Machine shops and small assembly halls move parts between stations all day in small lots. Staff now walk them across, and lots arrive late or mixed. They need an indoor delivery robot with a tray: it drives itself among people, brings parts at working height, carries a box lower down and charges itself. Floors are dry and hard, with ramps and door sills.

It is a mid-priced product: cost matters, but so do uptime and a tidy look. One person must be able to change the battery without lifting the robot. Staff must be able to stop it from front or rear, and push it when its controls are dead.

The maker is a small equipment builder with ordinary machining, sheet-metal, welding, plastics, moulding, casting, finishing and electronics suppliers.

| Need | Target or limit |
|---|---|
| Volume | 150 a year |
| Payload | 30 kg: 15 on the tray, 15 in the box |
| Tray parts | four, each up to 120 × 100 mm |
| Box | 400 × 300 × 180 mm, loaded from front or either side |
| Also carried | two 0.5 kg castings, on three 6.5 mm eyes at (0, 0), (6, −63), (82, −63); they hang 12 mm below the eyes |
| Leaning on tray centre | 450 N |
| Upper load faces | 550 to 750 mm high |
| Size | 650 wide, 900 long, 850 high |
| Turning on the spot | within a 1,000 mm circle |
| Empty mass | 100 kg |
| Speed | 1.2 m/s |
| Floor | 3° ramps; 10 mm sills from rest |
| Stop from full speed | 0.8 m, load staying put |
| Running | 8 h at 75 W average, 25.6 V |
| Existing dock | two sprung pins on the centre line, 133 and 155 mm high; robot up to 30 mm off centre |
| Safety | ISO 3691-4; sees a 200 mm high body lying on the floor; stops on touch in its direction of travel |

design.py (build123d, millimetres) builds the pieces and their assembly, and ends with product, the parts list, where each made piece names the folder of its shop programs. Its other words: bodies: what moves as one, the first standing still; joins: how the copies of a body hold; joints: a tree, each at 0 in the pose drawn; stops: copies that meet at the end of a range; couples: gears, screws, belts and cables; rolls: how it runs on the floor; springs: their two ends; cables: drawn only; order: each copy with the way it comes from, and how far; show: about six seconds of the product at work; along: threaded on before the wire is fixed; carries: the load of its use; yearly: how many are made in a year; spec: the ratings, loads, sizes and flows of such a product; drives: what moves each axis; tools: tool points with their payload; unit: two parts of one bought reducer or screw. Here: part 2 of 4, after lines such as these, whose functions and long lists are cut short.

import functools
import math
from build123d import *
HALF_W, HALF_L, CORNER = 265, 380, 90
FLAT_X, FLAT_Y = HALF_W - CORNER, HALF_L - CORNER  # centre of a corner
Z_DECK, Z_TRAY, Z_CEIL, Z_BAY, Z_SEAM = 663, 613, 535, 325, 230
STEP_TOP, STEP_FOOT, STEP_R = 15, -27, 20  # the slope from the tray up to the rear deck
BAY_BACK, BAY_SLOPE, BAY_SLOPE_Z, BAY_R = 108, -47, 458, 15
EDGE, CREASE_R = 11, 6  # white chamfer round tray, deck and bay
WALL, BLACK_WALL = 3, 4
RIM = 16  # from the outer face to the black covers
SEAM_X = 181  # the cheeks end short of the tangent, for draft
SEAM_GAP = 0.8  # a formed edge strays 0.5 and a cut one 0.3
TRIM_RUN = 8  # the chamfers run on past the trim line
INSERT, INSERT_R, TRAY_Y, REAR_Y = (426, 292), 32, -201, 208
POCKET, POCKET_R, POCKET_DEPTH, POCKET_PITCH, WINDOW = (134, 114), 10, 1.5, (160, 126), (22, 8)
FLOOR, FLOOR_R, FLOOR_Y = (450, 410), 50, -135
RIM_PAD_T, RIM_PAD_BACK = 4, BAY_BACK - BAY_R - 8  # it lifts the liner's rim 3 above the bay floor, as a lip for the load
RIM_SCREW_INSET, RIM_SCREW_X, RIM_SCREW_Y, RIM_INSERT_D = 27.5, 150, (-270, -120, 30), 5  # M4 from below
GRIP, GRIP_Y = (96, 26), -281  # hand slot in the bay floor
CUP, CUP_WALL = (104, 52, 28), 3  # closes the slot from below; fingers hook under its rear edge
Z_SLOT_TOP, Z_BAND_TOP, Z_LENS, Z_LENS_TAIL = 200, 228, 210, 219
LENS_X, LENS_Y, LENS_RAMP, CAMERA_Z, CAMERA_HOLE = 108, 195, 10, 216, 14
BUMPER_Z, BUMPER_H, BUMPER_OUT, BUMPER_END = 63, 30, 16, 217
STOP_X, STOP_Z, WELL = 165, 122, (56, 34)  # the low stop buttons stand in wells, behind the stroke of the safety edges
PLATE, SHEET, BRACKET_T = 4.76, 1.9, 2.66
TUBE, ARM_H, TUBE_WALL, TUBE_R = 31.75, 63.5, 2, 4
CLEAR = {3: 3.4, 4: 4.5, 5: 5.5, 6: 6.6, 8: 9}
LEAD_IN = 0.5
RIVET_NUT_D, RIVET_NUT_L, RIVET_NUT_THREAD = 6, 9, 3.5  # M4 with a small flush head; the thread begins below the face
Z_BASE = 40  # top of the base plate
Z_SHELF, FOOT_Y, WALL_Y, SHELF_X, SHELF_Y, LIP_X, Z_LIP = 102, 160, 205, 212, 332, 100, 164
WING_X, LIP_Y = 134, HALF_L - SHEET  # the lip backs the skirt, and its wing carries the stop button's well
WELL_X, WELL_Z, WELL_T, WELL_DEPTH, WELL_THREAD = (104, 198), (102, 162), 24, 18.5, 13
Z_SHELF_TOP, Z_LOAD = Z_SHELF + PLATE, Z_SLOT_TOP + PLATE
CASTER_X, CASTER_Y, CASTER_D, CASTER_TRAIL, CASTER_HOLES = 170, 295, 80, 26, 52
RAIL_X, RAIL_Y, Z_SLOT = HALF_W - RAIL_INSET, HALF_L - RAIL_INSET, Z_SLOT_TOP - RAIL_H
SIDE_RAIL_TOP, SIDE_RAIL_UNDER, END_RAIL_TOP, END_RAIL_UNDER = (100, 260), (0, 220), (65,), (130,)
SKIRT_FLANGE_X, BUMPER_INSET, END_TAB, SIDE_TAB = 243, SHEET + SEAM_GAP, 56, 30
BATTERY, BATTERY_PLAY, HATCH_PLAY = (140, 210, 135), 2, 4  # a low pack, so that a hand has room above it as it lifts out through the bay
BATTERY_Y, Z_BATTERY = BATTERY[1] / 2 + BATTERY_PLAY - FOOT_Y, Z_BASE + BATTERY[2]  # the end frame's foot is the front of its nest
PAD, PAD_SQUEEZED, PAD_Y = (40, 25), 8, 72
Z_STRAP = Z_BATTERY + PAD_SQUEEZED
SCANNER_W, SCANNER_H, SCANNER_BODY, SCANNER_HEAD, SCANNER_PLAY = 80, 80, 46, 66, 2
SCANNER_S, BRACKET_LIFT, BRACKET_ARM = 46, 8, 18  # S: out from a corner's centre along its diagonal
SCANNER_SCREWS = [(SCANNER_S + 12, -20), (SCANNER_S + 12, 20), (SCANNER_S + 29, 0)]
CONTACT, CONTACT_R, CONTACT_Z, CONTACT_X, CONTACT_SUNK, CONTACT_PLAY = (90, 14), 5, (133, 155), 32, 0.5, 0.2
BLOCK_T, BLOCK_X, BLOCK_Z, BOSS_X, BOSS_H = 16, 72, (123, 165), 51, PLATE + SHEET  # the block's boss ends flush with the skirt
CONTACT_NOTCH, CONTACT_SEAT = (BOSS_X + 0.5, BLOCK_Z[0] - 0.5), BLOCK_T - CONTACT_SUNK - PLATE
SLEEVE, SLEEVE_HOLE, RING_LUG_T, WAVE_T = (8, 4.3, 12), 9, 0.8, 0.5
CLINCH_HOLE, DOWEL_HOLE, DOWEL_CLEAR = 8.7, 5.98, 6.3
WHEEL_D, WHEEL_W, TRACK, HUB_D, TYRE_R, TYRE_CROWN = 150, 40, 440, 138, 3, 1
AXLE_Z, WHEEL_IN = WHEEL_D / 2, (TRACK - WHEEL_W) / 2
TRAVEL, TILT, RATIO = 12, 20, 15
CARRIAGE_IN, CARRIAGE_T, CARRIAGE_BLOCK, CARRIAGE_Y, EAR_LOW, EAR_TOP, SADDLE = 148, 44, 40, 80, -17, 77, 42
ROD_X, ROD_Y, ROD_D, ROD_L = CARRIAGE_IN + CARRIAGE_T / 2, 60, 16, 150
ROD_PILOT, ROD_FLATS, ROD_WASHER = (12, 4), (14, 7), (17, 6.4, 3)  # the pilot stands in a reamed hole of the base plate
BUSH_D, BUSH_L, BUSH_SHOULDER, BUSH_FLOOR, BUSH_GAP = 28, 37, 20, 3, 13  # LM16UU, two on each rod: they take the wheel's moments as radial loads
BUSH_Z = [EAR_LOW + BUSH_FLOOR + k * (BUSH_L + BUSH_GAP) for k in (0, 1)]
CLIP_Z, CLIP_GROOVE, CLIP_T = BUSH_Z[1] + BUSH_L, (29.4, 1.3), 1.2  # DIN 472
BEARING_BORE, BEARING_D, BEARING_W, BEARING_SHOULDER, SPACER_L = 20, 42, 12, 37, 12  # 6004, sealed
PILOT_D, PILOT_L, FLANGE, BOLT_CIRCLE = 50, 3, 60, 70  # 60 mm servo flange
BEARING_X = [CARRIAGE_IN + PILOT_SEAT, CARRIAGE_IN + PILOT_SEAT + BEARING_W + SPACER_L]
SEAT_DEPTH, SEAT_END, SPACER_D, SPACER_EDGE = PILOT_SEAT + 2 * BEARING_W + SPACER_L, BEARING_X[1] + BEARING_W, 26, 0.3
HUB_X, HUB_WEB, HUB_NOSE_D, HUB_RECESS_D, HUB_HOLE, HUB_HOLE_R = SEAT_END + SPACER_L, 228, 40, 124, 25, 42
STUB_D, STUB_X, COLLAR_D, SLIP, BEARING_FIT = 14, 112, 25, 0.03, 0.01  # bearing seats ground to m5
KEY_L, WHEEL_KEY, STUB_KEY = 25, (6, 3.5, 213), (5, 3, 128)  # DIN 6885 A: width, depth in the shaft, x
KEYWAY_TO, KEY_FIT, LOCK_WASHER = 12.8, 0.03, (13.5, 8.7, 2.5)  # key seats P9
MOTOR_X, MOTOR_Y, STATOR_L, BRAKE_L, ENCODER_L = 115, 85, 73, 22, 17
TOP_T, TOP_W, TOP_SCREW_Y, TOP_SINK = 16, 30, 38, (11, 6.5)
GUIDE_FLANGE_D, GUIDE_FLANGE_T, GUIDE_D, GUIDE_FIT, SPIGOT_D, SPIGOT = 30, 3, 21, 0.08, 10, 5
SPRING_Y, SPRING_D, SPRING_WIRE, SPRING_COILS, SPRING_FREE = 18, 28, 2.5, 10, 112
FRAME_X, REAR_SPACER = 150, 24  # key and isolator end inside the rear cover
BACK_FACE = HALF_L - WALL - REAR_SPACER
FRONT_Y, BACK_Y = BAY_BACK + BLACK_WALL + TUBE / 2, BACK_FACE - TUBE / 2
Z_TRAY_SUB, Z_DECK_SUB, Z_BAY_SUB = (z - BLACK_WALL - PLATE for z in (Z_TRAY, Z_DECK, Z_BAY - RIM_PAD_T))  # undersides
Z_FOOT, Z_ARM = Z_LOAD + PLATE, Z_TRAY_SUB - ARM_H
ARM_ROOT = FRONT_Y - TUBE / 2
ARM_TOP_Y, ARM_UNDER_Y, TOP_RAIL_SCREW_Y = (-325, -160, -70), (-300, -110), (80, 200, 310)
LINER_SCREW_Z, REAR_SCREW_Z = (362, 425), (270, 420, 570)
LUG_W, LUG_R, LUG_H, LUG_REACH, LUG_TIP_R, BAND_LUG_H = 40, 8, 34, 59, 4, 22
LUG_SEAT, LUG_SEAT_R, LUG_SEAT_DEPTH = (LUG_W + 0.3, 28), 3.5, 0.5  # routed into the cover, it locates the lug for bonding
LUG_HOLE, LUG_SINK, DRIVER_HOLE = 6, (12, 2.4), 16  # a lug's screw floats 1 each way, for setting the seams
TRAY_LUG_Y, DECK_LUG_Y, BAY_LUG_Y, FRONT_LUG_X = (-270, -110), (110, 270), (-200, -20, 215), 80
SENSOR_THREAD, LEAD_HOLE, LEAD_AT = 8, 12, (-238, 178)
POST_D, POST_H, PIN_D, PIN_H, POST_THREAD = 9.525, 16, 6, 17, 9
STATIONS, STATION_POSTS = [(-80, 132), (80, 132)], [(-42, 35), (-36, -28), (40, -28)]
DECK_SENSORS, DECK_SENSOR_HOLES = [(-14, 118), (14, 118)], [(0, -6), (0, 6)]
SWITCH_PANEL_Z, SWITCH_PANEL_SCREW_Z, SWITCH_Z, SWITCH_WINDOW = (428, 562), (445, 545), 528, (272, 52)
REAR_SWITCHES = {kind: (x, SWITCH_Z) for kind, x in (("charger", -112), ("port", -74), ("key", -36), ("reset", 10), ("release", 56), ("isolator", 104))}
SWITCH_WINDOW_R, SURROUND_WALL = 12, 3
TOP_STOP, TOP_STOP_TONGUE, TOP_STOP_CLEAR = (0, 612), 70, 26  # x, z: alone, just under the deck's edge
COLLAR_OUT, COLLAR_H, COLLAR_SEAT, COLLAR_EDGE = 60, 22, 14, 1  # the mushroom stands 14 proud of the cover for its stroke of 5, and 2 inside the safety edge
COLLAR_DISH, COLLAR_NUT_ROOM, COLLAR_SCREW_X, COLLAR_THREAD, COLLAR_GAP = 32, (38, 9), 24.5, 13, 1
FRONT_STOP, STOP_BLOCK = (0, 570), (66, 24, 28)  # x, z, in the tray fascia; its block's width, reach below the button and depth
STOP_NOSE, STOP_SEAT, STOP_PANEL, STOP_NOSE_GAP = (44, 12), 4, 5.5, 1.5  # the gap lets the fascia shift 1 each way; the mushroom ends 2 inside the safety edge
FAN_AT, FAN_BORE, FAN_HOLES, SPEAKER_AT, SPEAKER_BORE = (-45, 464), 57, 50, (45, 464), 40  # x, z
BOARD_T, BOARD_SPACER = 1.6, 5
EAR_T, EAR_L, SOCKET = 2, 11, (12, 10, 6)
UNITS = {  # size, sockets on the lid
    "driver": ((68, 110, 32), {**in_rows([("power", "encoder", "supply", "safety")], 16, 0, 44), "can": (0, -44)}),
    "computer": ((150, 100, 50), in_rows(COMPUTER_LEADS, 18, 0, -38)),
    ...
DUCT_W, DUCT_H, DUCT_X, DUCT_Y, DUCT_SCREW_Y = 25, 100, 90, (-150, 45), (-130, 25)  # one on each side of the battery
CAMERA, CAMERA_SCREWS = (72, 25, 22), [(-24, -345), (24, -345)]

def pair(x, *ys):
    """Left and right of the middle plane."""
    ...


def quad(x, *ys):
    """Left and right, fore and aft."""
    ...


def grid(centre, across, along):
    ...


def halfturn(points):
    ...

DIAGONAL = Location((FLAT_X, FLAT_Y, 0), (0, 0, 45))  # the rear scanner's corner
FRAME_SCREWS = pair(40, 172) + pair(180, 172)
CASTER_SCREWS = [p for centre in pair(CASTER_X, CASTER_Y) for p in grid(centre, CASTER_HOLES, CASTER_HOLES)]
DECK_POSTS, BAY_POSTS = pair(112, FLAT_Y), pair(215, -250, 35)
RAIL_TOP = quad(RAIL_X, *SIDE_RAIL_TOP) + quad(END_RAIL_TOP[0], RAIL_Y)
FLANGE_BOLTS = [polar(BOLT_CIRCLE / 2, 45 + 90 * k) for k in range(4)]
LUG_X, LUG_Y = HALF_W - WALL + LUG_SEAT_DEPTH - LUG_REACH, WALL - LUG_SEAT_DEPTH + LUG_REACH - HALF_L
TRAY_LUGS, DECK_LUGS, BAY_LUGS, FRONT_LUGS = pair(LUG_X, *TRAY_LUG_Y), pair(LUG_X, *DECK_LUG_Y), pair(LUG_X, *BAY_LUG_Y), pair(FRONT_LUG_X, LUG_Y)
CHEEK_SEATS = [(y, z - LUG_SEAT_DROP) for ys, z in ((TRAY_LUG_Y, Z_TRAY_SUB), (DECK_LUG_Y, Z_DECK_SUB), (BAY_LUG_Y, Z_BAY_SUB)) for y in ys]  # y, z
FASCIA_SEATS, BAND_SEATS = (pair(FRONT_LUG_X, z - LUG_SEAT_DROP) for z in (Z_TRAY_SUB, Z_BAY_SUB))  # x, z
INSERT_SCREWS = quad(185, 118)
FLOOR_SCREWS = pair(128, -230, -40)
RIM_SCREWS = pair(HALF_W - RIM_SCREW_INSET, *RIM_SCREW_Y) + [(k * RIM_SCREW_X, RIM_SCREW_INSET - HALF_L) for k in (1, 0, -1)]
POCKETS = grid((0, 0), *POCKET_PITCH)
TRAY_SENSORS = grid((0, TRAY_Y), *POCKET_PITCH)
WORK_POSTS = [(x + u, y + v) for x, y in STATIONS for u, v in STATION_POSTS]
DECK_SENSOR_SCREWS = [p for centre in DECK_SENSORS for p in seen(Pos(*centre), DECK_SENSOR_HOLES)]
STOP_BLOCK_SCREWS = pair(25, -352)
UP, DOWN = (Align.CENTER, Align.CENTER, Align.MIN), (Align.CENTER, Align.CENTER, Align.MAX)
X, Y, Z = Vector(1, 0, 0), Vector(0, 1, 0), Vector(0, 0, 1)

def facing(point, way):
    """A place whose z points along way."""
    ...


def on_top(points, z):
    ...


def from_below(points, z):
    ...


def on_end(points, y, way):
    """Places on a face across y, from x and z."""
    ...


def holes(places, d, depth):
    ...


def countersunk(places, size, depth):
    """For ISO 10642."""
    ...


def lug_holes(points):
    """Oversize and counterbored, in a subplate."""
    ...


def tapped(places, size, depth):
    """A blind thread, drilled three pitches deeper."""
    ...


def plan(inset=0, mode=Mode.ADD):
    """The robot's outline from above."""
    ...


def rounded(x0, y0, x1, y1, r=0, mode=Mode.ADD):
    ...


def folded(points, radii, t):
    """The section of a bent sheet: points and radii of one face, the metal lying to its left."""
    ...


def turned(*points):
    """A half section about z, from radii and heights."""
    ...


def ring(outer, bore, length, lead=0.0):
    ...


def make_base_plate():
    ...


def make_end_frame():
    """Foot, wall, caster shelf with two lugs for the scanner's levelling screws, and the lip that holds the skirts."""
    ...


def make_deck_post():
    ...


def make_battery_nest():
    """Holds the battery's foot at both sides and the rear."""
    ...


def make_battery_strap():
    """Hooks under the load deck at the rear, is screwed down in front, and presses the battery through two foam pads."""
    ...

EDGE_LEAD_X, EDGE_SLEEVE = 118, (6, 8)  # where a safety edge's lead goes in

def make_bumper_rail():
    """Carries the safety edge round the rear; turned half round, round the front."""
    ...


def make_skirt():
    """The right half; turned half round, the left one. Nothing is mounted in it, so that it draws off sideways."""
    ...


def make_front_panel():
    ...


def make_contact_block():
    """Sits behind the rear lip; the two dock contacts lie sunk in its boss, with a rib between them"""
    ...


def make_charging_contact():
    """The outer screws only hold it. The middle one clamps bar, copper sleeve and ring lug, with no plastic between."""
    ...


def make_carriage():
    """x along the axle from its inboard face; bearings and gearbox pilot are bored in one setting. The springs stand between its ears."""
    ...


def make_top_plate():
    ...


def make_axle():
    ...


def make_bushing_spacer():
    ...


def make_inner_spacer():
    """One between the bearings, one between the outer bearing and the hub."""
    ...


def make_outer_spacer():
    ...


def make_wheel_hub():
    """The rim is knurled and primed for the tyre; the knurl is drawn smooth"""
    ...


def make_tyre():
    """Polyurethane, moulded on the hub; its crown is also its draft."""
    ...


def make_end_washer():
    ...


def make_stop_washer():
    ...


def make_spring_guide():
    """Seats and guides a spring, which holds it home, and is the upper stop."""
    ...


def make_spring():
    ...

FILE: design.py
# ================================================================ load plates
def make_tray_subplate():
    with BuildPart() as part:
        with BuildSketch():
            plan(RIM)
            rounded(-HALF_W, STEP_FOOT - 12, HALF_W, HALF_L, mode=Mode.SUBTRACT)
            for s in (1, -1):
                rounded(-55, TRAY_Y + s * 25, 55, TRAY_Y + s * 125, 12, mode=Mode.SUBTRACT)
        extrude(amount=PLATE)
        countersunk(on_top(pair(FRAME_X, *ARM_TOP_Y) + STOP_BLOCK_SCREWS, PLATE), 4, PLATE)
        lug_holes(TRAY_LUGS + FRONT_LUGS)
        holes(on_top([(x, y + TRAY_Y) for x, y in INSERT_SCREWS], PLATE), 4, PLATE)
        holes(on_top(TRAY_SENSORS, PLATE), SENSOR_THREAD, PLATE)
    return part.part


def make_deck_subplate():
    with BuildPart() as part:
        with BuildSketch():
            plan(RIM)
            rounded(-HALF_W, -HALF_L, HALF_W, STEP_TOP + 12, mode=Mode.SUBTRACT)
            rounded(-132, 80, 132, 320, 12, mode=Mode.SUBTRACT)
        extrude(amount=PLATE)
        countersunk(on_top(pair(FRAME_X, *TOP_RAIL_SCREW_Y), PLATE), 4, PLATE)
        lug_holes(DECK_LUGS)
        holes(on_top(pair(LUG_X, BAY_LUG_Y[-1]), PLATE), DRIVER_HOLE, PLATE)  # a straight driver's way to the cheeks' lower rear lugs
        holes(on_top([(x, y + REAR_Y) for x, y in INSERT_SCREWS], PLATE), 4, PLATE)
        holes(on_top([LEAD_AT], PLATE), LEAD_HOLE, PLATE)
    return part.part


def make_bay_subplate():
    """A ring round the service opening, with two arms past the column for the cheeks."""
    inner = 185
    with BuildPart() as part:
        with BuildSketch():
            plan(RIM)
            rounded(-HALF_W, BAY_LUG_Y[-1] + LUG_W / 2, HALF_W, HALF_L, mode=Mode.SUBTRACT)
            rounded(-inner, RIM_PAD_BACK, inner, HALF_L, 12, mode=Mode.SUBTRACT)
            rounded(-inner, -300, inner, 60, 20, mode=Mode.SUBTRACT)
            for x, y in FLOOR_SCREWS:
                rounded(x - math.copysign(14, x), y - 18, math.copysign(inner + 20, x), y + 18, 10)
        extrude(amount=PLATE)
        countersunk(on_top(BAY_POSTS, PLATE), 5, PLATE)
        lug_holes(BAY_LUGS + FRONT_LUGS)
        holes(on_top(FLOOR_SCREWS, PLATE), 4, PLATE)
        holes(on_top(RIM_SCREWS, PLATE), CLEAR[4], PLATE)
    return part.part


def make_tray_insert():
    """Four shallow nests, each with a window for its sensor."""
    with BuildPart() as part:
        with BuildSketch():
            RectangleRounded(*INSERT, INSERT_R)
            with Locations(*POCKETS):
                SlotOverall(*WINDOW, mode=Mode.SUBTRACT)
        extrude(amount=PLATE)
        with BuildSketch(Plane.XY.offset(PLATE)):
            with Locations(*POCKETS):
                RectangleRounded(*POCKET, POCKET_R)
        extrude(amount=-POCKET_DEPTH, mode=Mode.SUBTRACT)
        countersunk(on_top(INSERT_SCREWS, PLATE), 4, PLATE)
    return part.part


def make_deck_plate():
    with BuildPart() as part:
        with BuildSketch():
            RectangleRounded(*INSERT, INSERT_R)
        extrude(amount=PLATE)
        countersunk(on_top(INSERT_SCREWS, PLATE), 4, PLATE)
        holes(on_top([(x, y - REAR_Y) for x, y in WORK_POSTS], PLATE), CLEAR[4], PLATE)
        holes(on_top([(x, y - REAR_Y) for x, y in DECK_SENSOR_SCREWS], PLATE), 3, PLATE)
    return part.part


def make_bay_floor():
    """Also the hatch over the electrics and the battery."""
    with BuildPart() as part:
        with BuildSketch():
            RectangleRounded(*FLOOR, FLOOR_R)
            with Locations((0, GRIP_Y - FLOOR_Y)):
                RectangleRounded(*GRIP, 8, mode=Mode.SUBTRACT)
        extrude(amount=PLATE)
        countersunk(on_top([(x, y - FLOOR_Y) for x, y in FLOOR_SCREWS], PLATE), 4, PLATE)
    return part.part


def make_grip_cup():
    with BuildPart() as part:
        with BuildSketch():
            RectangleRounded(*CUP[:2], 8)
        extrude(amount=-CUP[2])
        with BuildSketch():
            RectangleRounded(CUP[0] - 2 * CUP_WALL, CUP[1] - 2 * CUP_WALL, 8 - CUP_WALL)
        extrude(amount=CUP_WALL - CUP[2], mode=Mode.SUBTRACT)
    return part.part


def post_profile():
    top = POST_H + PIN_H
    return [(PIN_D / 2 - 1, top), (PIN_D / 2, top - 2), (PIN_D / 2, POST_H), (POST_D / 2, POST_H), (POST_D / 2, 0)]


def make_locating_post():
    with BuildPart() as part:
        revolve(turned((0, POST_H + PIN_H), *post_profile(), (0, 0)), Axis.Z)
        tapped(from_below([(0, 0)], 0), 4, POST_THREAD)
    return part.part


# ================================================================ covers; the cheeks are cut from one skin
def side_view(drop=0, bottom=Z_SEAM):
    """The C from the side, in y and z; drop lowers the bay's ceiling."""
    far = HALF_L + 40
    with BuildSketch() as view:
        Polygon((-far, bottom), (far, bottom), (far, Z_DECK), (STEP_TOP, Z_DECK), (STEP_FOOT, Z_TRAY), (-far, Z_TRAY), (-far, Z_CEIL - drop),
                (BAY_SLOPE, Z_CEIL - drop), (BAY_BACK, BAY_SLOPE_Z - drop), (BAY_BACK, Z_BAY), (-far, Z_BAY), align=None)
        fillet([v for v in view.vertices() if abs(v.X) < far - 1 and v.Y > Z_CEIL + 1], STEP_R)
        fillet([v for v in view.vertices() if abs(v.X) < far - 1 and v.Y < Z_CEIL + 1], BAY_R)
    return view.sketch


@functools.cache
def skin(wall=0, run=0):
    """The white body; with wall, the room inside it. Its chamfer fades out under the bay's ceiling."""
    low = Z_SEAM - 20

    def on_wall(edge):
        m = edge.position_at(0.5)
        out = math.hypot(max(abs(m.X) - FLAT_X, 0), max(abs(m.Y) - FLAT_Y, 0))
        tangent_line = abs(edge.tangent_at(0.5).Z) > 0.999 and abs(m.Y) > FLAT_Y - 1
        return m.Z > low + 1 and abs(out - CORNER + wall) < 0.01 and not tangent_line

    with BuildPart() as part:
        with BuildSketch(Plane.XY.offset(low - run)):
            plan(wall)
        extrude(amount=Z_DECK)
        with BuildSketch(Plane.YZ):
            add(side_view(2 * EDGE, low - 20))
            if run:
                offset(amount=run, kind=Kind.INTERSECTION)
        extrude(amount=HALF_W + 10, both=True, mode=Mode.INTERSECT)
        chamfer([e for e in part.edges() if on_wall(e)], EDGE + run + wall * (math.sqrt(2) - 1))
        fillet([e for e in part.edges() if on_wall(e)], CREASE_R - wall)
    return part.part


def lug_seats(plane, points):
    """Their outlines, on the inner face of a cover."""
    with BuildSketch(plane) as seats:
        with Locations(*points):
            RectangleRounded(*LUG_SEAT, LUG_SEAT_R)
    return seats.sketch


@functools.cache
def make_left_cheek():
    with BuildPart() as part:
        add(skin())
        add(skin(WALL, TRIM_RUN), mode=Mode.SUBTRACT)
        with BuildSketch(Plane.YZ.offset(-SEAM_X)):
            add(side_view())
        extrude(amount=-CORNER, mode=Mode.INTERSECT)
        extrude(lug_seats(Plane.YZ.offset(WALL - HALF_W), CHEEK_SEATS), -LUG_SEAT_DEPTH, mode=Mode.SUBTRACT)
    return part.part


def make_right_cheek():
    with BuildPart() as part:
        add(mirror(make_left_cheek(), Plane.YZ, mode=Mode.PRIVATE))
    return part.part


def end_cover(bottom, top, seats=()):
    """The straight run between the cheeks, at the rear; the front ones are turned half round."""
    with BuildPart() as part:
        with BuildSketch(Plane.YZ):
            add(folded([(HALF_L, bottom), (HALF_L, top - EDGE), (HALF_L - EDGE, top)], CREASE_R, WALL))
        extrude(amount=SEAM_X - SEAM_GAP, both=True)
        if seats:
            extrude(lug_seats(Plane.XZ.offset(WALL - HALF_L), seats), -LUG_SEAT_DEPTH, mode=Mode.SUBTRACT)
    return part.part


def make_tray_fascia():
    """With a hole for the front stop button"""
    with BuildPart() as part:
        add(end_cover(Z_CEIL, Z_TRAY, FASCIA_SEATS))
        holes(on_end([FRONT_STOP], HALF_L, Y), STOP_NOSE[0] + 2 * STOP_NOSE_GAP, WALL)
    return part.part


def make_bay_band():
    return end_cover(Z_SEAM, Z_BAY, BAND_SEATS)


def make_rear_cover():
    """The service cover, with a window for the switches, a hole for the stop button and slots for fan and speaker"""
    with BuildPart() as part:
        add(end_cover(Z_SEAM, Z_DECK))
        holes(on_end(pair(FRAME_X, *REAR_SCREW_Z), HALF_L, Y), CLEAR[5], WALL)
        holes(on_end([TOP_STOP], HALF_L, Y), COLLAR_OUT + 2 * COLLAR_GAP, WALL)
        with BuildSketch(Plane.XZ.offset(-HALF_L)):
            with Locations((0, SWITCH_Z)):
                RectangleRounded(*SWITCH_WINDOW, SWITCH_WINDOW_R)
            for (x, z), radius, rows in ((FAN_AT, FAN_BORE / 2, 3), (SPEAKER_AT, SPEAKER_BORE / 2, 2)):
                for k in range(-rows, rows + 1):
                    with Locations((x, z + 7.5 * k)):
                        SlotOverall(round(2 * math.sqrt(radius ** 2 - (7.5 * k) ** 2)), 4)
        extrude(amount=WALL, mode=Mode.SUBTRACT)
    return part.part


def make_switch_surround():
    """Lines the recess from the rear cover to the switch panel, and ducts fan and speaker"""
    wall, ducts = SURROUND_WALL, ((FAN_AT, FAN_BORE / 2), (SPEAKER_AT, SPEAKER_BORE / 2))
    with BuildPart() as part:
        with BuildSketch():
            for (x, z), radius in ducts:
                rounded(x - 2 * wall, z, x + 2 * wall, SWITCH_Z)
            for grow, mode in ((wall, Mode.ADD), (0, Mode.SUBTRACT)):
                with Locations((0, SWITCH_Z)):
                    RectangleRounded(SWITCH_WINDOW[0] + 2 * grow, SWITCH_WINDOW[1] + 2 * grow, SWITCH_WINDOW_R + grow, mode=mode)
                for centre, radius in ducts:
                    with Locations(centre):
                        Circle(radius + grow, mode=mode)
        extrude(amount=math.floor(REAR_SPACER - PLATE))
    return part.part


def make_top_cover():
    """Tray rim, slope and deck surround in one gloss sheet."""
    with BuildPart() as part:
        with BuildSketch(Plane.YZ):
            add(folded([(HALF_L, Z_DECK), (STEP_TOP, Z_DECK), (STEP_FOOT, Z_TRAY), (-HALF_L, Z_TRAY)], STEP_R, BLACK_WALL))
        extrude(amount=HALF_W, both=True)
        with BuildSketch(Plane.XY.offset(Z_CEIL)):
            plan(RIM)
            with Locations((0, TRAY_Y), (0, REAR_Y)):
                RectangleRounded(INSERT[0] + 2 * SEAM_GAP, INSERT[1] + 2 * SEAM_GAP, INSERT_R + SEAM_GAP, mode=Mode.SUBTRACT)
        extrude(amount=Z_DECK, mode=Mode.INTERSECT)
        holes(on_top([LEAD_AT], Z_DECK), LEAD_HOLE, BLACK_WALL)
    return part.part


Z_LINER = Z_ARM - BLACK_WALL


def floor_opening(mode=Mode.ADD):
    with Locations((0, FLOOR_Y)):
        RectangleRounded(FLOOR[0] + 2 * SEAM_GAP, FLOOR[1] + 2 * SEAM_GAP, FLOOR_R + SEAM_GAP, mode=mode)


def make_bay_liner():
    """Floor rim, back, slope and ceiling. It lies between the white chamfers below and inside the cheeks above."""
    rise = Z_LINER - Z_CEIL
    slope = Vector(0, BAY_SLOPE - BAY_BACK, Z_CEIL - BAY_SLOPE_Z).normalized()
    with BuildPart() as part:
        with BuildSketch(Plane.YZ):
            add(folded([(-HALF_L, Z_LINER), (BAY_SLOPE, Z_LINER), (BAY_BACK, BAY_SLOPE_Z + rise), (BAY_BACK, Z_BAY), (-HALF_L, Z_BAY)], BAY_R, BLACK_WALL))
        extrude(amount=HALF_W, both=True)
        with BuildSketch():
            plan(WALL + SEAM_GAP)
        extrude(amount=Z_DECK, mode=Mode.INTERSECT)
        with BuildSketch(Plane.XY.offset(Z_BAY_SUB)):
            plan(-1)
            plan(RIM, Mode.SUBTRACT)
        extrude(amount=BAY_SLOPE_Z - 8 - Z_BAY_SUB, mode=Mode.SUBTRACT)
        with BuildSketch(Plane.XY.offset(Z_BAY)):
            floor_opening()
        extrude(amount=-BLACK_WALL, mode=Mode.SUBTRACT)
        holes(on_end(pair(FRAME_X, *LINER_SCREW_Z), BAY_BACK, -Y) + from_below(pair(FRAME_X, *ARM_UNDER_Y), Z_LINER), CLEAR[5], BLACK_WALL)
    return part.part


def make_rim_pad():
    """A frame cemented under the liner's rim: it leaves no gap to catch in, and its inserts draw the rim down on the subplate"""
    with BuildPart() as part:
        with BuildSketch():
            plan(RIM)
            rounded(-HALF_W, RIM_PAD_BACK, HALF_W, HALF_L, mode=Mode.SUBTRACT)
            floor_opening(Mode.SUBTRACT)
        extrude(amount=RIM_PAD_T)
        holes(on_top(RIM_SCREWS, RIM_PAD_T), RIM_INSERT_D, RIM_PAD_T)
    return part.part


# ================================================================ bought: fasteners and machine elements
KEY_SIZE = {3: 2.5, 4: 3, 5: 4, 6: 5, 8: 6}
SMALL_KEY_SIZE = {3: 2, 4: 2.5, 5: 3, 6: 4, 8: 5}
CAP_HEAD = {3: 5.5, 4: 7, 5: 8.5, 6: 10, 8: 13}
BUTTON_HEAD = {3: 5.7, 4: 7.6, 5: 9.5, 6: 10.5, 8: 14}
FLANGED = "flanged button head screw, ISO 7380-2,"


@functools.cache
def make_screw(name):
    """From its designation: ISO4762, ISO7380, ISO10642, or a flanged button head."""
    standard, sizes = name.split(" M")
    d, length = map(int, sizes.split("x"))
    r, tip = d / 2, 0.12 * d
    if standard == "ISO4762":
        head, key = [(r, 0), (CAP_HEAD[d] / 2, 0), (CAP_HEAD[d] / 2, 0.9 * d), (0.45 * CAP_HEAD[d], d)], KEY_SIZE[d]
    elif standard == "ISO7380":
        wide = BUTTON_HEAD[d] / 2
        head, key = [(r, 0), (wide, 0), (wide, 0.08 * d), (0.8 * wide, 0.35 * d), (0.42 * wide + 0.1, 0.55 * d)], SMALL_KEY_SIZE[d]
    elif standard == FLANGED:
        wide = BUTTON_HEAD[d] / 2
        head, key = [(r, 0), (1.175 * d, 0), (1.175 * d, 0.2 * d), (wide, 0.2 * d), (0.75 * wide, 0.42 * d), (0.42 * wide + 0.1, 0.55 * d)], SMALL_KEY_SIZE[d]
    else:
        head, key = [(r, -0.62 * d), (1.12 * d, 0)], SMALL_KEY_SIZE[d]
    top = head[-1][1]
    with BuildPart() as part:
        revolve(turned((0, -length), (r - tip, -length), (r, tip - length), *head, (0, top)), Axis.Z)
        with BuildSketch(Plane.XY.offset(top)):
            RegularPolygon(key / 2, 6, major_radius=False)
        extrude(amount=-0.4 * d, mode=Mode.SUBTRACT)
    return part.part


def make_nut(d, flats, height):
    with BuildPart() as part:
        with BuildSketch():
            RegularPolygon(flats / 2, 6, major_radius=False)
            Circle(d / 2, mode=Mode.SUBTRACT)
        extrude(amount=height)
    return part.part


def make_clinch_nut():
    with BuildPart() as part:
        revolve(turned((3, -0.9), (CLINCH_HOLE / 2, -0.9), (CLINCH_HOLE / 2, 0), (5.5, 0), (5.5, 4), (3, 4)), Axis.Z)
    return part.part


def make_rivet_nut():
    """Its bulge behind the wall is left off"""
    r = RIVET_NUT_D / 2
    with BuildPart() as part:
        revolve(turned((2.3, 0), (r + LEAD_IN, 0), (r, -LEAD_IN), (r, -RIVET_NUT_L), (2, -RIVET_NUT_L), (2, -RIVET_NUT_THREAD), (2.3, -RIVET_NUT_THREAD)), Axis.Z)
    return part.part


def make_rim_insert():
    """Heat-set; its knurl is drawn smooth"""
    with BuildPart() as part:
        Cylinder(RIM_INSERT_D / 2, RIM_PAD_T, align=DOWN)
        holes(on_top([(0, 0)], 0), 4, RIM_PAD_T)
    return part.part


def make_lock_nut(d=6, flats=10, height=5.2, overall=7):
    with BuildPart() as part:
        add(make_nut(d, flats, height))
        add(ring(flats - 0.6, d, overall))
    return part.part


def make_circlip():
    """It tapers toward its gap; the two plier eyes are left off"""
    with BuildPart() as part:
        with BuildSketch():
            Circle(CLIP_GROOVE[0] / 2)
            with Locations((0.7, 0)):
                Circle(CLIP_GROOVE[0] / 2 - 2.2, mode=Mode.SUBTRACT)
            rounded(0, -3, BUSH_D, 3, mode=Mode.SUBTRACT)
        extrude(amount=CLIP_T)
    return part.part


RING_LUG_L, RING_LUG_BARREL = 20, 6.6


def make_ring_lug():
    with BuildPart() as part:
        with BuildSketch():
            Circle(4.5)
            rounded(0, -2.5, 11, 2.5)
            Circle(SLEEVE[1] / 2, mode=Mode.SUBTRACT)
        extrude(amount=RING_LUG_T)
        with Locations(facing((9, 0, RING_LUG_BARREL / 2), X)):
            Cylinder(RING_LUG_BARREL / 2, RING_LUG_L - 9, align=UP)
    return part.part


def make_dowel():
    with BuildPart() as part:
        Cylinder(3, 10, align=UP)
        chamfer(part.edges().filter_by(GeomType.CIRCLE), 0.6)
    return part.part


def make_key(width):
    with BuildPart() as part:
        with BuildSketch():
            SlotOverall(KEY_L, width)
        extrude(amount=width)
    return part.part


ROD_THREAD = 15


def make_guide_rod():
    """A g6 shaft with a pilot and spanner flats at its foot; all the play of its bushings is drawn on it"""
    with BuildPart() as part:
        Cylinder((ROD_D - SLIP) / 2, ROD_L, align=UP)
        Cylinder((ROD_PILOT[0] - SLIP) / 2, ROD_PILOT[1], align=DOWN)
        rims = part.edges().filter_by(GeomType.CIRCLE).sort_by(Axis.Z)
        chamfer([rims[0], rims[-1]], LEAD_IN)
        with Locations(*pair((ROD_FLATS[0] + ROD_D) / 2, 0)):
            Box(ROD_D, ROD_D, ROD_FLATS[1], align=UP, mode=Mode.SUBTRACT)
        holes(on_top([(0, 0)], ROD_L) + from_below([(0, 0)], -ROD_PILOT[1]), 6, ROD_THREAD)
    return part.part


def make_grommet(hole, t, wall):
    r, lip = hole / 2, 1.5
    with BuildPart() as part:
        revolve(turned((r - wall, -lip), (r + lip, -lip), (r + lip, 0), (r, 0), (r, t), (r + lip, t), (r + lip, t + lip), (r - wall, t + lip)), Axis.Z)
    return part.part


# ================================================================ bought: gearbox and motor; the axle along x, the motor along y
GEARBOX_L, GEARBOX_THREAD, SLEEVE_D, INPUT_D, INPUT_L, PINION_D = 64, 11, 30, 24, 56, 16
MOTOR_PLANE = Plane(origin=(MOTOR_X, MOTOR_Y, 0), x_dir=X, z_dir=Y)
MOTOR_SOCKETS = {kind: (x, -FLANGE / 2 - 5, z) for kind, x, z in (("power", -13, STATOR_L - 21), ("brake", 0, STATOR_L + 4), ("encoder", 13, STATOR_L + BRAKE_L + 2))}  # their mouths
MOTOR_FLANGE_T, SHAFT_L, ROTOR_D, TAIL_D = 7, 30, 32, 8


def make_gearbox_case():
    face = Plane.YZ.offset(CARRIAGE_IN)
    with BuildPart() as part:
        with BuildSketch(face):
            RectangleRounded(FLANGE, FLANGE, 4)
        extrude(amount=-GEARBOX_L)
        with BuildSketch(face):
            Circle((PILOT_D - SLIP) / 2)
            Circle(BEARING_SHOULDER / 2, mode=Mode.SUBTRACT)
        extrude(amount=PILOT_L)
        with BuildSketch(MOTOR_PLANE):
            Circle(FLANGE / 2 - 3)
        extrude(amount=FLANGE / 2 - MOTOR_Y)
        with BuildSketch(MOTOR_PLANE):
            RectangleRounded(FLANGE, FLANGE, 4)
        extrude(amount=-GEARBOX_THREAD - 3)
        holes([face.location], SLEEVE_D + 0.1, GEARBOX_L - 8)
        holes([MOTOR_PLANE.location], PINION_D + 1, MOTOR_Y)
        holes([MOTOR_PLANE.location], INPUT_D + 0.1, INPUT_L + 0.05)
        holes([MOTOR_PLANE.location], PILOT_D, PILOT_L + 0.5)
        holes([plane.location * Pos(*p) for plane in (face, MOTOR_PLANE) for p in FLANGE_BOLTS], 5, GEARBOX_THREAD)
    return part.part


def make_gearbox_output():
    with BuildPart() as part:
        with BuildSketch(Plane.YZ.offset(CARRIAGE_IN - 1)):
            Circle(SLEEVE_D / 2)
            Circle(STUB_D / 2, mode=Mode.SUBTRACT)
            rounded(-STUB_KEY[0] / 2, 0, STUB_KEY[0] / 2, STUB_D / 2 + 2.3, mode=Mode.SUBTRACT)
        extrude(amount=9.1 - GEARBOX_L)
    return part.part


def make_gearbox_input():
    with BuildPart() as part:
        with BuildSketch(MOTOR_PLANE.offset(-PILOT_L - 1)):
            Circle(INPUT_D / 2)
        extrude(amount=PILOT_L + 1 - INPUT_L)
        with BuildSketch(MOTOR_PLANE.offset(-INPUT_L)):
            Circle(PINION_D / 2)
        extrude(amount=SLEEVE_D / 2 + 1 + INPUT_L - MOTOR_Y)
        with BuildSketch(MOTOR_PLANE):
            Circle(STUB_D / 2)
            rounded(-STUB_KEY[0] / 2, 0, STUB_KEY[0] / 2, STUB_D / 2 + 2.3)
        extrude(amount=-SHAFT_L, mode=Mode.SUBTRACT)
    return part.part


def motor_section(relieved=True):
    with BuildSketch() as section:
        RectangleRounded(FLANGE, FLANGE, 4)
        if relieved:  # room for the flange screws and their key
            with Locations(*FLANGE_BOLTS):
                Rectangle(11.5, 11.5, mode=Mode.SUBTRACT)
    return section.sketch


def motor_socket(at):
    with Locations(at):
        Box(12, 10, 14, align=UP)


def make_motor_stator():
    with BuildPart() as part:
        extrude(motor_section(False), MOTOR_FLANGE_T)
        extrude(motor_section(), STATOR_L)
        Cylinder((PILOT_D - SLIP) / 2, PILOT_L, align=DOWN)
        motor_socket(MOTOR_SOCKETS["power"])
        holes(on_top(FLANGE_BOLTS, MOTOR_FLANGE_T), CLEAR[5], MOTOR_FLANGE_T)
        holes(on_top([(0, 0)], STATOR_L), TAIL_D + 0.1, STATOR_L)
        holes(on_top([(0, 0)], STATOR_L - 10), ROTOR_D + 1, STATOR_L - 22)
        holes(from_below([(0, 0)], -PILOT_L), STUB_D + 0.1, 20)
    return part.part


def make_motor_rotor():
    shaft, core, tail, end = STUB_D / 2, ROTOR_D / 2, TAIL_D / 2, STATOR_L + BRAKE_L + 10
    with BuildPart() as part:
        revolve(turned((0, -SHAFT_L), (shaft - LEAD_IN, -SHAFT_L), (shaft, LEAD_IN - SHAFT_L), (shaft, 12.1), (core, 12.1), (core, STATOR_L - 10.1), (tail, STATOR_L - 10.1),
                       (tail, end), (0, end)), Axis.Z)
        with BuildSketch(Plane(origin=(0, 0, 12 - SHAFT_L), x_dir=Z, z_dir=Y)):  # its key
            SlotOverall(20, STUB_KEY[0])
        extrude(amount=shaft + 2)
    return part.part


def make_motor_brake():
    with BuildPart() as part:
        with BuildSketch(Plane.XY.offset(STATOR_L)):
            add(motor_section())
            Circle(TAIL_D / 2 + 0.5, mode=Mode.SUBTRACT)
        extrude(amount=BRAKE_L)
        motor_socket(MOTOR_SOCKETS["brake"])
    return part.part


def make_motor_encoder():
    z = STATOR_L + BRAKE_L
    with BuildPart() as part:
        with BuildSketch(Plane.XY.offset(z)):
            add(motor_section())
        extrude(amount=ENCODER_L)
        motor_socket(MOTOR_SOCKETS["encoder"])
        holes(from_below([(0, 0)], z), TAIL_D + 1, 11)
    return part.part


# ================================================================ bought: casters
CASTER_PLATE_T, CASTER_HEAD, FORK_HEAD, KINGPIN_D, KINGPIN_L, CASTER_AXLE_D = 4, 8, 11, 30, 8, 12


def make_caster_plate():
    with BuildPart() as part:
        with BuildSketch(Plane.XY.offset(Z_SHELF)):
            RectangleRounded(70, 70, 8)
        extrude(amount=-CASTER_PLATE_T)
        with Locations((0, 0, Z_SHELF - CASTER_PLATE_T)):
            Cylinder(26, CASTER_HEAD - CASTER_PLATE_T, align=DOWN)
        with Locations((0, 0, Z_SHELF - CASTER_HEAD)):
            Cylinder(KINGPIN_D / 2, KINGPIN_L, align=DOWN)
        holes(on_top(grid((0, 0), CASTER_HOLES, CASTER_HOLES), Z_SHELF), CLEAR[6], CASTER_PLATE_T)
    return part.part


def make_caster_fork():
    top, hub = Z_SHELF - CASTER_HEAD - 0.05, (CASTER_TRAIL, CASTER_D / 2)
    with BuildPart() as part:
        with Locations((0, 0, top)):
            Cylinder(28, FORK_HEAD, align=DOWN)
        with BuildSketch(Plane.YZ):
            Polygon((-22, top - FORK_HEAD + 1), (hub[0] - 11, hub[1] - 6), (hub[0] + 12.5, hub[1]), (26, top - FORK_HEAD + 1), align=None)
            with Locations(hub):
                Circle(13)
                Circle(CASTER_AXLE_D / 2 + 0.04, mode=Mode.SUBTRACT)
        extrude(amount=5.9, both=True)
        holes(on_top([(0, 0)], top), KINGPIN_D + 0.08, KINGPIN_L)
    return part.part


def make_caster_wheels():
    r = CASTER_D / 2
    with BuildPart() as part:
        half = [(CASTER_AXLE_D / 2, 6), (r - 2, 6), (r, 8), (r, 25), (r - 2, 27), (r - 9, 27), (r - 11, 23), (11, 23), (9, 27), (0, 27)]
        revolve(turned(*[(u, -v) for u, v in half[::-1]], *half), Axis.Z)
    return part.part


# ================================================================ bought: electrics
BATTERY_POLES, BATTERY_DATA = pair(48, 85), (-48, 62)  # plus and minus; the CAN socket
HANDLE_WELL, HANDLE_BAR = (90, 100, 35), (18, 10)


def make_battery():
    """With a sunk carrying handle in its lid."""
    with BuildPart() as part:
        Box(*BATTERY, align=UP)
        fillet(part.edges(), 4)
        with BuildSketch(Plane.XY.offset(BATTERY[2])):
            RectangleRounded(*HANDLE_WELL[:2], 10)
        extrude(amount=-HANDLE_WELL[2], mode=Mode.SUBTRACT)
        with Locations((0, 0, BATTERY[2])):
            Box(HANDLE_BAR[0], HANDLE_WELL[1], HANDLE_BAR[1], align=DOWN)
        with Locations(*on_top(BATTERY_POLES, BATTERY[2])):
            Cylinder(10, SOCKET[2], align=UP)
        with Locations((*BATTERY_DATA, BATTERY[2])):
            Box(*SOCKET, align=UP)
    return part.part


def make_battery_pad():
    """12 thick when free, so squeezed by a third, which takes up the pack's tolerance; drawn only 0.5 into the battery"""
    with BuildPart() as part:
        Box(*PAD, PAD_SQUEEZED + 0.5, align=DOWN)
    return part.part


def make_wiring_duct():
    length, middle = DUCT_Y[1] - DUCT_Y[0], sum(DUCT_Y) / 2
    with BuildPart() as part:
        with Locations((0, middle, 0)):
            Box(DUCT_W, length, DUCT_H, align=UP)
        with Locations((0, middle, EAR_T)):
            Box(DUCT_W - 2 * EAR_T, length, DUCT_H, align=UP, mode=Mode.SUBTRACT)
        with Locations((0, middle, 20)):
            with GridLocations(0, 20, 1, 9):
                Box(DUCT_W, 6, DUCT_H, align=UP, mode=Mode.SUBTRACT)
        holes(on_top([(0, y) for y in DUCT_SCREW_Y], EAR_T), CLEAR[4], EAR_T)
    return part.part


def make_unit(kind):
    """A cased unit with two mounting ears and keyed sockets in its lid."""
    (w, l, h), sockets = UNITS[kind]
    with BuildPart() as part:
        with BuildSketch():
            RectangleRounded(w, l, 3)
        extrude(amount=h)
        with BuildSketch():
            RectangleRounded(min(0.7 * w, 60), l + 2 * EAR_L, 3)
        extrude(amount=EAR_T)
        holes(on_top([(0, s * (l + EAR_L) / 2) for s in (1, -1)], EAR_T), CLEAR[4], EAR_T)
        with Locations(*on_top(sockets.values(), h)):
            Box(*SOCKET, align=UP)
        if kind in ("driver", "computer"):  # cooling fins
            with Locations((0, 8 * (kind == "computer"), h)):
                with GridLocations(8, 0, int(w / 8) - 1, 1):
                    Box(2, 0.55 * l, 5, align=UP)
        if kind == "computer":  # Wi-Fi aerial
            with Locations((w / 2 - 10, l / 2 - 7, h)):
                Cylinder(4, 90, align=UP)
    return part.part


SCANNER_SOCKETS = {"fields": (-SCANNER_W / 2 - 10, 10, 24), "scans": (-SCANNER_W / 2 - 10, -10, 34)}  # the mouths of its two plugs

def make_scanner():
    r, head = SCANNER_W / 2, SCANNER_HEAD / 2
    with BuildPart() as part:
        with BuildSketch():
            Circle(r)
            rounded(-r, -r, 0, r)
        extrude(amount=SCANNER_BODY)
        fillet(part.edges().filter_by(Axis.Z).group_by(Axis.X)[0], 8)
        revolve(turned((0, SCANNER_BODY), (head, SCANNER_BODY), (head, SCANNER_BODY + 7), (head - 4, SCANNER_H - 5), (head - 4, SCANNER_H), (0, SCANNER_H)), Axis.Z)
        with Locations(*[facing(mouth, X) for mouth in SCANNER_SOCKETS.values()]):
            Cylinder(7, 11, align=UP)
        holes(from_below([(s - SCANNER_S, v) for s, v in SCANNER_SCREWS], 0), 4, 8)
    return part.part


CAMERA_Y = WALL + 0.5 - HALF_L  # its front


def make_camera():
    w, d, h = CAMERA
    with BuildPart() as part:
        with BuildSketch():
            rounded(-w / 2, CAMERA_Y, w / 2, CAMERA_Y + d, 3)
        extrude(amount=h)
        with BuildSketch():
            rounded(4 - w / 2, CAMERA_Y + 4, w / 2 - 4, CAMERA_SCREWS[0][1] + 6, 3)
        extrude(amount=EAR_T)
        with Locations(*on_end([(0, CAMERA_Z - Z_LOAD)], CAMERA_Y, -Y)):
            Cylinder(CAMERA_HOLE / 2 - 0.5, WALL + 0.5, align=UP)
        holes(on_top(CAMERA_SCREWS, EAR_T), CLEAR[4], EAR_T)
    return part.part


def make_safety_edge():
    x, y, h = HALF_W - BUMPER_INSET, HALF_L - BUMPER_INSET, BUMPER_H / 2
    with BuildPart() as part:
        with BuildSketch():
            add(folded([(-x, BUMPER_END), (-x, y), (x, y), (x, BUMPER_END)], CORNER - BUMPER_INSET, BUMPER_INSET + BUMPER_OUT))
        extrude(amount=h, both=True)
        nose = [e for e in part.edges() if abs(e.center().Z) > h - 0.1 and e.position_at(0.5).Y > BUMPER_END + 1
                and (abs(e.position_at(0.5).X) > HALF_W or e.position_at(0.5).Y > HALF_L or e.geom_type == GeomType.CIRCLE and e.radius > CORNER)]
        fillet(nose, h - 3)
        with Locations(facing((EDGE_LEAD_X, y, 0), -Y)):  # its lead's moulded sleeve
            Cylinder(EDGE_SLEEVE[0] / 2, EDGE_SLEEVE[1], align=UP)
    return part.part


SWITCH_D, SWITCH_THREAD, SWITCH_L = 22, 14, 42


def make_panel_device(kind):
    """A 22 mm device; the panel's face is z = 0. Its clip-on contact block is a plain barrel"""
    bezel, high = {"stop": (30, 8), "key": (28, 4), "reset": (28, 8), "release": (28, 4), "isolator": (44, 5), "port": (29, 8), "charger": (30, 12)}[kind]
    with BuildPart() as part:
        revolve(turned((0, -SWITCH_L), (10, -SWITCH_L), (10, -SWITCH_THREAD), (SWITCH_D / 2, -SWITCH_THREAD), (SWITCH_D / 2, 0), (bezel / 2, 0), (bezel / 2, high - 1),
                       (bezel / 2 - 1, high), (0, high)), Axis.Z)
        with Locations((0, 0, high)):
            if kind == "stop":
                Cylinder(6.05, high + 11, align=DOWN, mode=Mode.SUBTRACT)
            elif kind == "key":
                Box(2, 18, 18, align=UP)
            elif kind == "isolator":
                Box(9, 38, 14, align=UP)
            else:
                Cylinder(9, 2, align=UP)
    return part.part


def make_stop_mushroom():
    with BuildPart() as part:
        revolve(turned((0, -5), (6, -5), (6, 13), (15, 13), (15, 22), (0, 22)), Axis.Z)
        fillet(part.edges().group_by(Axis.Z)[-1], 4)
    return part.part


TRAY_SENSOR_L, DECK_SENSOR = 36, (12, 26, 8)


def make_tray_sensor():
    with BuildPart() as part:
        Cylinder(SENSOR_THREAD / 2, TRAY_SENSOR_L - 6, align=DOWN)
        Cylinder(3, TRAY_SENSOR_L, align=DOWN)
    return part.part


def make_deck_sensor():
    with BuildPart() as part:
        Box(*DECK_SENSOR, align=UP)
        holes(on_top(DECK_SENSOR_HOLES, DECK_SENSOR[2]), CLEAR[3], DECK_SENSOR[2])
    return part.part


FAN_T, GUARD_T, SPEAKER_T = 15, 1, 16


def make_fan():
    with BuildPart() as part:
        with BuildSketch():
            RectangleRounded(60, 60, 4)
            Circle(FAN_BORE / 2, mode=Mode.SUBTRACT)
        extrude(amount=FAN_T)
        Cylinder(12, FAN_T - 1, align=UP)
        with Locations((0, 0, FAN_T / 2)):
            with PolarLocations(19, 7):
                Box(17, 13, 1, rotation=(40, 0, 0))
        Box(58, 3, 1.5, align=UP)
        holes(on_top(grid((0, 0), FAN_HOLES, FAN_HOLES), FAN_T), 4.3, FAN_T)
    return part.part


def make_fan_guard():
    with BuildPart() as part:
        with BuildSketch():
            for r in (28, 21, 14, 7):
                Circle(r)
                Circle(r - 1.5, mode=Mode.SUBTRACT)
            for a in (45, -45):
                Rectangle(FAN_HOLES * math.sqrt(2), 2, rotation=a)
            with GridLocations(FAN_HOLES, FAN_HOLES, 2, 2):
                Circle(4.5)
                Circle(CLEAR[4] / 2, mode=Mode.SUBTRACT)
        extrude(amount=GUARD_T)
    return part.part


def make_speaker():
    with BuildPart() as part:
        revolve(turned((0, 6), (8, 6), (SPEAKER_BORE / 2, 0), (25, 0), (25, 3), (13, 9), (13, SPEAKER_T), (0, SPEAKER_T)), Axis.Z)
    return part.part


# ================================================================ the load
def make_workpiece():
    """A cast housing with an arm, on its three bolt eyes."""
    boss, port = (24, 8), (-16, -14)
    with BuildPart() as part:
        with BuildSketch(Plane.XY.offset(1)):
            for eye in STATION_POSTS:
                SlotArc(Edge.make_line(eye, boss if eye[0] > 0 else port), 11)
            SlotArc(Edge.make_line(port, boss), 26)
        extrude(amount=8)
        with Locations(*STATION_POSTS):
            Cylinder(8, 12, align=UP)
        with Locations((*boss, -10)):
            Cylinder(23, 26, align=UP)
            Cylinder(16, 34, align=UP)
            with PolarLocations(21, 3, 60):
                Cylinder(6, 30, align=UP)
        with Locations((*port, -12)):
            Cylinder(13, 28, align=UP)
        with Locations(facing((*port, 2), -Y)):
            Cylinder(8, 20, align=UP)
            Cylinder(4.5, 20, align=UP, mode=Mode.SUBTRACT)
        holes(on_top(STATION_POSTS, 12), PIN_D + 0.5, 12)
        holes(on_top([boss], 24), 20, 34)
        holes(on_top([port], 16), 14, 20)
    return part.part


def make_paper(length, width):
    with BuildPart() as part:
        Box(length, width, 0.3, align=UP)
    return part.part


# ================================================================ assembly
BOTH = [Location(), Location((0, 0, 0), (0, 0, 180))]  # right and left, or rear and front
MODULES = [half * Pos(0, 0, AXLE_Z) for half in BOTH]
TILTED = [module * Rot(TILT, 0, 0) for module in MODULES]
MOTORS = [place * MOTOR_PLANE.location for place in TILTED]
RODS = halfturn([(ROD_X, ROD_Y), (ROD_X, -ROD_Y)])
SPRINGS = halfturn([(ROD_X, SPRING_Y), (ROD_X, -SPRING_Y)])
CASTERS = halfturn(pair(CASTER_X, CASTER_Y))
SCREWS = {  # all without a lock nut or lock washer carry a nylon locking patch, which the designations leave out
    "Frame screw": "ISO7380 M6x20", "Caster screw": "ISO4762 M6x18", "Post screw": "ISO7380 M8x16", "Bumper screw": "ISO7380 M4x8", "Strap screw": "ISO7380 M4x8",
    "Nest screw": "ISO7380 M4x10", "Rod screw": "ISO7380 M6x16", "Rod top screw": "ISO4762 M6x16", "Top plate screw": "ISO4762 M5x16", "Gearbox screw": "ISO4762 M5x50",
    "Motor screw": "ISO4762 M5x16", "Wheel screw": "ISO4762 M8x20", "Skirt screw": "ISO7380 M4x6", "Panel screw": "ISO7380 M4x8", "Skirt end screw": f"{FLANGED} M4x8",
    "Block screw": "ISO10642 M4x16", "Well screw": "ISO10642 M4x16", "Contact screw": "ISO10642 M4x16", "Terminal screw": "ISO10642 M4x25",
    "Bracket screw": "ISO4762 M4x14", "Levelling screw": "ISO7380 M5x25", "Scanner screw": "ISO7380 M4x8", "Rail screw": "ISO7380 M4x16", "Slot floor screw": "ISO7380 M4x10",
    "Bay post screw": "ISO7380 M5x12", "Unit screw": "ISO4762 M4x8", "Board screw": "ISO7380 M3x12", "Column screw": "ISO4762 M6x16", "Bay subplate screw": "ISO10642 M5x12",
    "Subplate screw": "ISO10642 M4x16", "Lug screw": f"{FLANGED} M4x8", "Liner screw": f"{FLANGED} M4x16", "Plate screw": "ISO10642 M4x10", "Floor screw": "ISO10642 M4x10",
    "Locating screw": "ISO7380 M4x12", "Sensor screw": "ISO7380 M3x12", "Fan screw": "ISO7380 M4x20", "Switch panel screw": "ISO7380 M4x16", "Rear cover screw": f"{FLANGED} M4x40",
    "Rim screw": f"{FLANGED} M4x8", "Collar screw": "ISO7380 M4x16", "Stop block screw": "ISO10642 M4x16",
}


def copies(piece, places):
    return [place * piece for place in places]


def screws(name, places):
    return copies(make_screw(SCREWS[name]), places)


def within(frames, *places):
    return [frame * place for frame in frames for place in places]


def on_axle(x, turn=0):
    """A round piece on both axles, its z outward and its y up."""
    return within(MODULES, Plane.YZ.offset(x).location * Rot(0, 0, turn))


def outward(points, z, flip=0):
    """Lugs at their screws, pointing to the nearest cover."""
    angle = lambda x, y: (0 if x > 0 else 180) if abs(x) > FLAT_X else (90 if y > 0 else -90)
    return [Location((x, y, z), (0, 0, angle(x, y))) * Rot(flip, 0, 0) for x, y in points]


BAND_LUGS = quad(RAIL_X, SIDE_RAIL_TOP[0]) + quad(END_RAIL_TOP[0], RAIL_Y)
BARE_RAIL_SCREWS = [p for p in RAIL_TOP if p not in BAND_LUGS]
COVER_LUGS = [(p, z) for points, z in ((TRAY_LUGS + FRONT_LUGS, Z_TRAY_SUB), (DECK_LUGS, Z_DECK_SUB), (BAY_LUGS + FRONT_LUGS, Z_BAY_SUB)) for p in points]
Z_INSERT, Z_DECK_PLATE, Z_FLOOR, Z_BOARD = Z_TRAY_SUB + 2 * PLATE, Z_DECK_SUB + 2 * PLATE, Z_BAY_SUB + 2 * PLATE, Z_LOAD + BOARD_SPACER + BOARD_T  # top faces
SCANNER_FRAMES = within(BOTH, DIAGONAL)
WELLS = within(BOTH, Plane.XZ.offset(LIP_Y - PLATE).location)
LOW_STOPS = within(WELLS, Pos(STOP_X, STOP_Z, -WELL_DEPTH))
REAR_DEVICES = {kind: Plane(origin=(x, BACK_FACE + PLATE, z), x_dir=-X, z_dir=Y).location for kind, (x, z) in REAR_SWITCHES.items()}
COLLAR = Plane(origin=(TOP_STOP[0], BACK_FACE + PLATE, TOP_STOP[1]), x_dir=-X, z_dir=Y).location
STOP_BLOCK_AT = Plane.XZ.offset(HALF_L - STOP_NOSE[1]).location
STOPS = [*LOW_STOPS, COLLAR * Pos(0, 0, COLLAR_SEAT), STOP_BLOCK_AT * Pos(*FRONT_STOP, STOP_SEAT)]
PANEL_NUTS = [place for frames, z in ((LOW_STOPS, WELL_DEPTH - WELL_T), ([COLLAR], COLLAR_NUT_ROOM[1]), (REAR_DEVICES.values(), -PLATE), ([STOPS[-1]], -STOP_PANEL)) for place in within(frames, *from_below([(0, 0)], z))]
PANEL_INSIDE = Plane.XZ.offset(-BACK_FACE).location
BLOCK = Plane(origin=(0, HALF_L - BLOCK_T, 0), x_dir=-X, z_dir=Y).location
TERMINALS = within([BLOCK], *from_below([(0, z) for z in CONTACT_Z], CONTACT_SEAT))  # on the back of each contact, pointing inward
CROSS_TUBES = [(FRONT_Y, Z_TRAY_SUB - TUBE / 2), (BACK_Y, TOP_STOP[1] - TUBE), (TRAY_Y, Z_TRAY_SUB - TUBE / 2 - TUBE_R)]  # y, z
RIVET_NUTS = {  # the tube, and the seats in it, right and left in turn
    "Tray arm": on_top(pair(FRAME_X, *ARM_TOP_Y), Z_TRAY_SUB) + from_below(pair(FRAME_X, *ARM_UNDER_Y), Z_ARM),
    "Top rail": on_top(pair(FRAME_X, *TOP_RAIL_SCREW_Y), Z_DECK_SUB),
    "Front upright": on_end(pair(FRAME_X, *LINER_SCREW_Z), ARM_ROOT, -Y),
    "Rear upright": on_end(pair(FRAME_X, *REAR_SCREW_Z, *SWITCH_PANEL_SCREW_Z), BACK_FACE, Y)}
LINER_SEATS = on_end(pair(FRAME_X, *LINER_SCREW_Z), BAY_BACK, -Y) + from_below(pair(FRAME_X, *ARM_UNDER_Y), Z_LINER)
COVER_SEATS = on_end(pair(FRAME_X, *REAR_SCREW_Z), HALF_L, Y)
NUT_H, THIN_NUT_H = 3.2, 2.5

if __name__ == "__main__":
    assembly = Compound(children=[
        Location((0, 0, Z_BASE)) * make_base_plate(),  # Base plate-1
        *copies(make_end_frame(), BOTH),  # End frame
        *copies(make_deck_post(), on_top(halfturn(DECK_POSTS), Z_SHELF_TOP)),  # Deck post
        *copies(make_bumper_rail(), BOTH),  # Bumper rail
        *copies(make_safety_edge(), within(BOTH, Pos(0, 0, BUMPER_Z))),  # Safety edge
        *copies(make_caster_plate(), on_top(CASTERS, 0)),  # Caster plate
        *copies(make_caster_fork(), on_top(CASTERS, 0)),  # Caster fork
        *copies(make_caster_wheels(), [facing((x, y + CASTER_TRAIL, CASTER_D / 2), X) for x, y in CASTERS]),  # Caster wheels
        *copies(make_lock_nut(), from_below(halfturn(CASTER_SCREWS), Z_SHELF - CASTER_PLATE_T)),  # Caster nut
        *copies(make_lock_nut(), on_top(halfturn(FRAME_SCREWS), Z_BASE + PLATE)),  # Frame nut
        Location((0, 0, Z_BASE)) * make_battery_nest(),  # Battery nest-1
        Location((0, BATTERY_Y, Z_BASE)) * make_battery(),  # Battery-1
        Location((0, BATTERY_Y, Z_LOAD)) * make_battery_strap(),  # Battery strap-1
        *copies(make_battery_pad(), [Location((0, BATTERY_Y + s * PAD_Y, Z_STRAP)) for s in (1, -1)]),  # Battery pad
        *copies(make_carriage(), within(MODULES, Pos(CARRIAGE_IN, 0, 0))),  # Carriage
        *copies(ring(BUSH_D, ROD_D, BUSH_L), [place for z in BUSH_Z for place in on_top(RODS, AXLE_Z + z)]),  # Ball bushing
        *copies(make_bushing_spacer(), on_top(RODS, AXLE_Z + BUSH_Z[0] + BUSH_L)),  # Bushing spacer
        *copies(make_circlip(), on_top(RODS, AXLE_Z + CLIP_Z)),  # Circlip
        *copies(make_guide_rod(), on_top(RODS, Z_BASE)),  # Guide rod
        *copies(ring(*ROD_WASHER), from_below(RODS, Z_BASE - PLATE)),  # Rod washer
        *copies(make_stop_washer(), on_top(RODS, Z_BASE)),  # Stop washer
        *copies(make_spring_guide(), on_top(SPRINGS, AXLE_Z + SADDLE) + from_below(SPRINGS, Z_SLOT_TOP - TOP_T)),  # Spring guide
        *copies(make_spring(), on_top(SPRINGS, AXLE_Z + SADDLE + GUIDE_FLANGE_T)),  # Spring
        *copies(make_top_plate(), on_top(pair(ROD_X, 0), Z_SLOT_TOP - TOP_T)),  # Top plate
        *copies(ring(BEARING_D, 27.1, BEARING_W), on_axle(BEARING_X[0]) + on_axle(BEARING_X[1])),  # Bearing outer ring
        *copies(ring(27, BEARING_BORE, BEARING_W), on_axle(BEARING_X[0]) + on_axle(BEARING_X[1])),  # Bearing inner ring
        *copies(make_outer_spacer(), on_axle(BEARING_X[0] + BEARING_W)),  # Outer spacer
        *copies(make_inner_spacer(), on_axle(BEARING_X[0] + BEARING_W) + on_axle(SEAT_END)),  # Inner spacer
        *copies(make_axle(), on_axle(0)),  # Axle
        *copies(make_key(WHEEL_KEY[0]), within(MODULES, Pos(WHEEL_KEY[2], 0, BEARING_BORE / 2 - WHEEL_KEY[1]))),  # Wheel key
        *copies(make_key(STUB_KEY[0]), within(MODULES, Pos(STUB_KEY[2], 0, STUB_D / 2 - STUB_KEY[1]))),  # Gearbox key
        *copies(make_wheel_hub(), on_axle(0, 90)),  # Wheel hub
        *copies(make_tyre(), on_axle(TRACK / 2)),  # Tyre
        *copies(make_end_washer(), on_axle(HUB_WEB)),  # End washer
        *copies(ring(*LOCK_WASHER), on_axle(HUB_WEB + PLATE)),  # Lock washer
        *copies(make_gearbox_case(), TILTED),  # Gearbox case
        *copies(make_gearbox_output(), MODULES),  # Gearbox output
        *copies(make_gearbox_input(), TILTED),  # Gearbox input
        *copies(make_motor_stator(), MOTORS),  # Motor stator
        *copies(make_motor_rotor(), MOTORS),  # Motor rotor
        *copies(make_motor_brake(), MOTORS),  # Motor brake
        *copies(make_motor_encoder(), MOTORS),  # Motor encoder
        *copies(make_skirt(), BOTH),  # Skirt
        Plane.XZ.offset(HALF_L).location * make_front_panel(),  # Front panel-1
        BLOCK * make_contact_block(),  # Contact block-1
        *copies(make_charging_contact(), [BLOCK * Pos(0, z, CONTACT_SEAT) for z in CONTACT_Z]),  # Charging contact
        *copies(ring(*SLEEVE), TERMINALS),  # Contact sleeve
        *copies(make_ring_lug(), within(TERMINALS, Pos(0, 0, SLEEVE[2]))),  # Ring lug
        *copies(ring(9, SLEEVE[1], WAVE_T), within(TERMINALS, Pos(0, 0, SLEEVE[2] + RING_LUG_T))),  # Spring washer
        *copies(make_nut(4, 7, NUT_H), within(TERMINALS, Pos(0, 0, SLEEVE[2] + RING_LUG_T + WAVE_T))),  # Contact nut
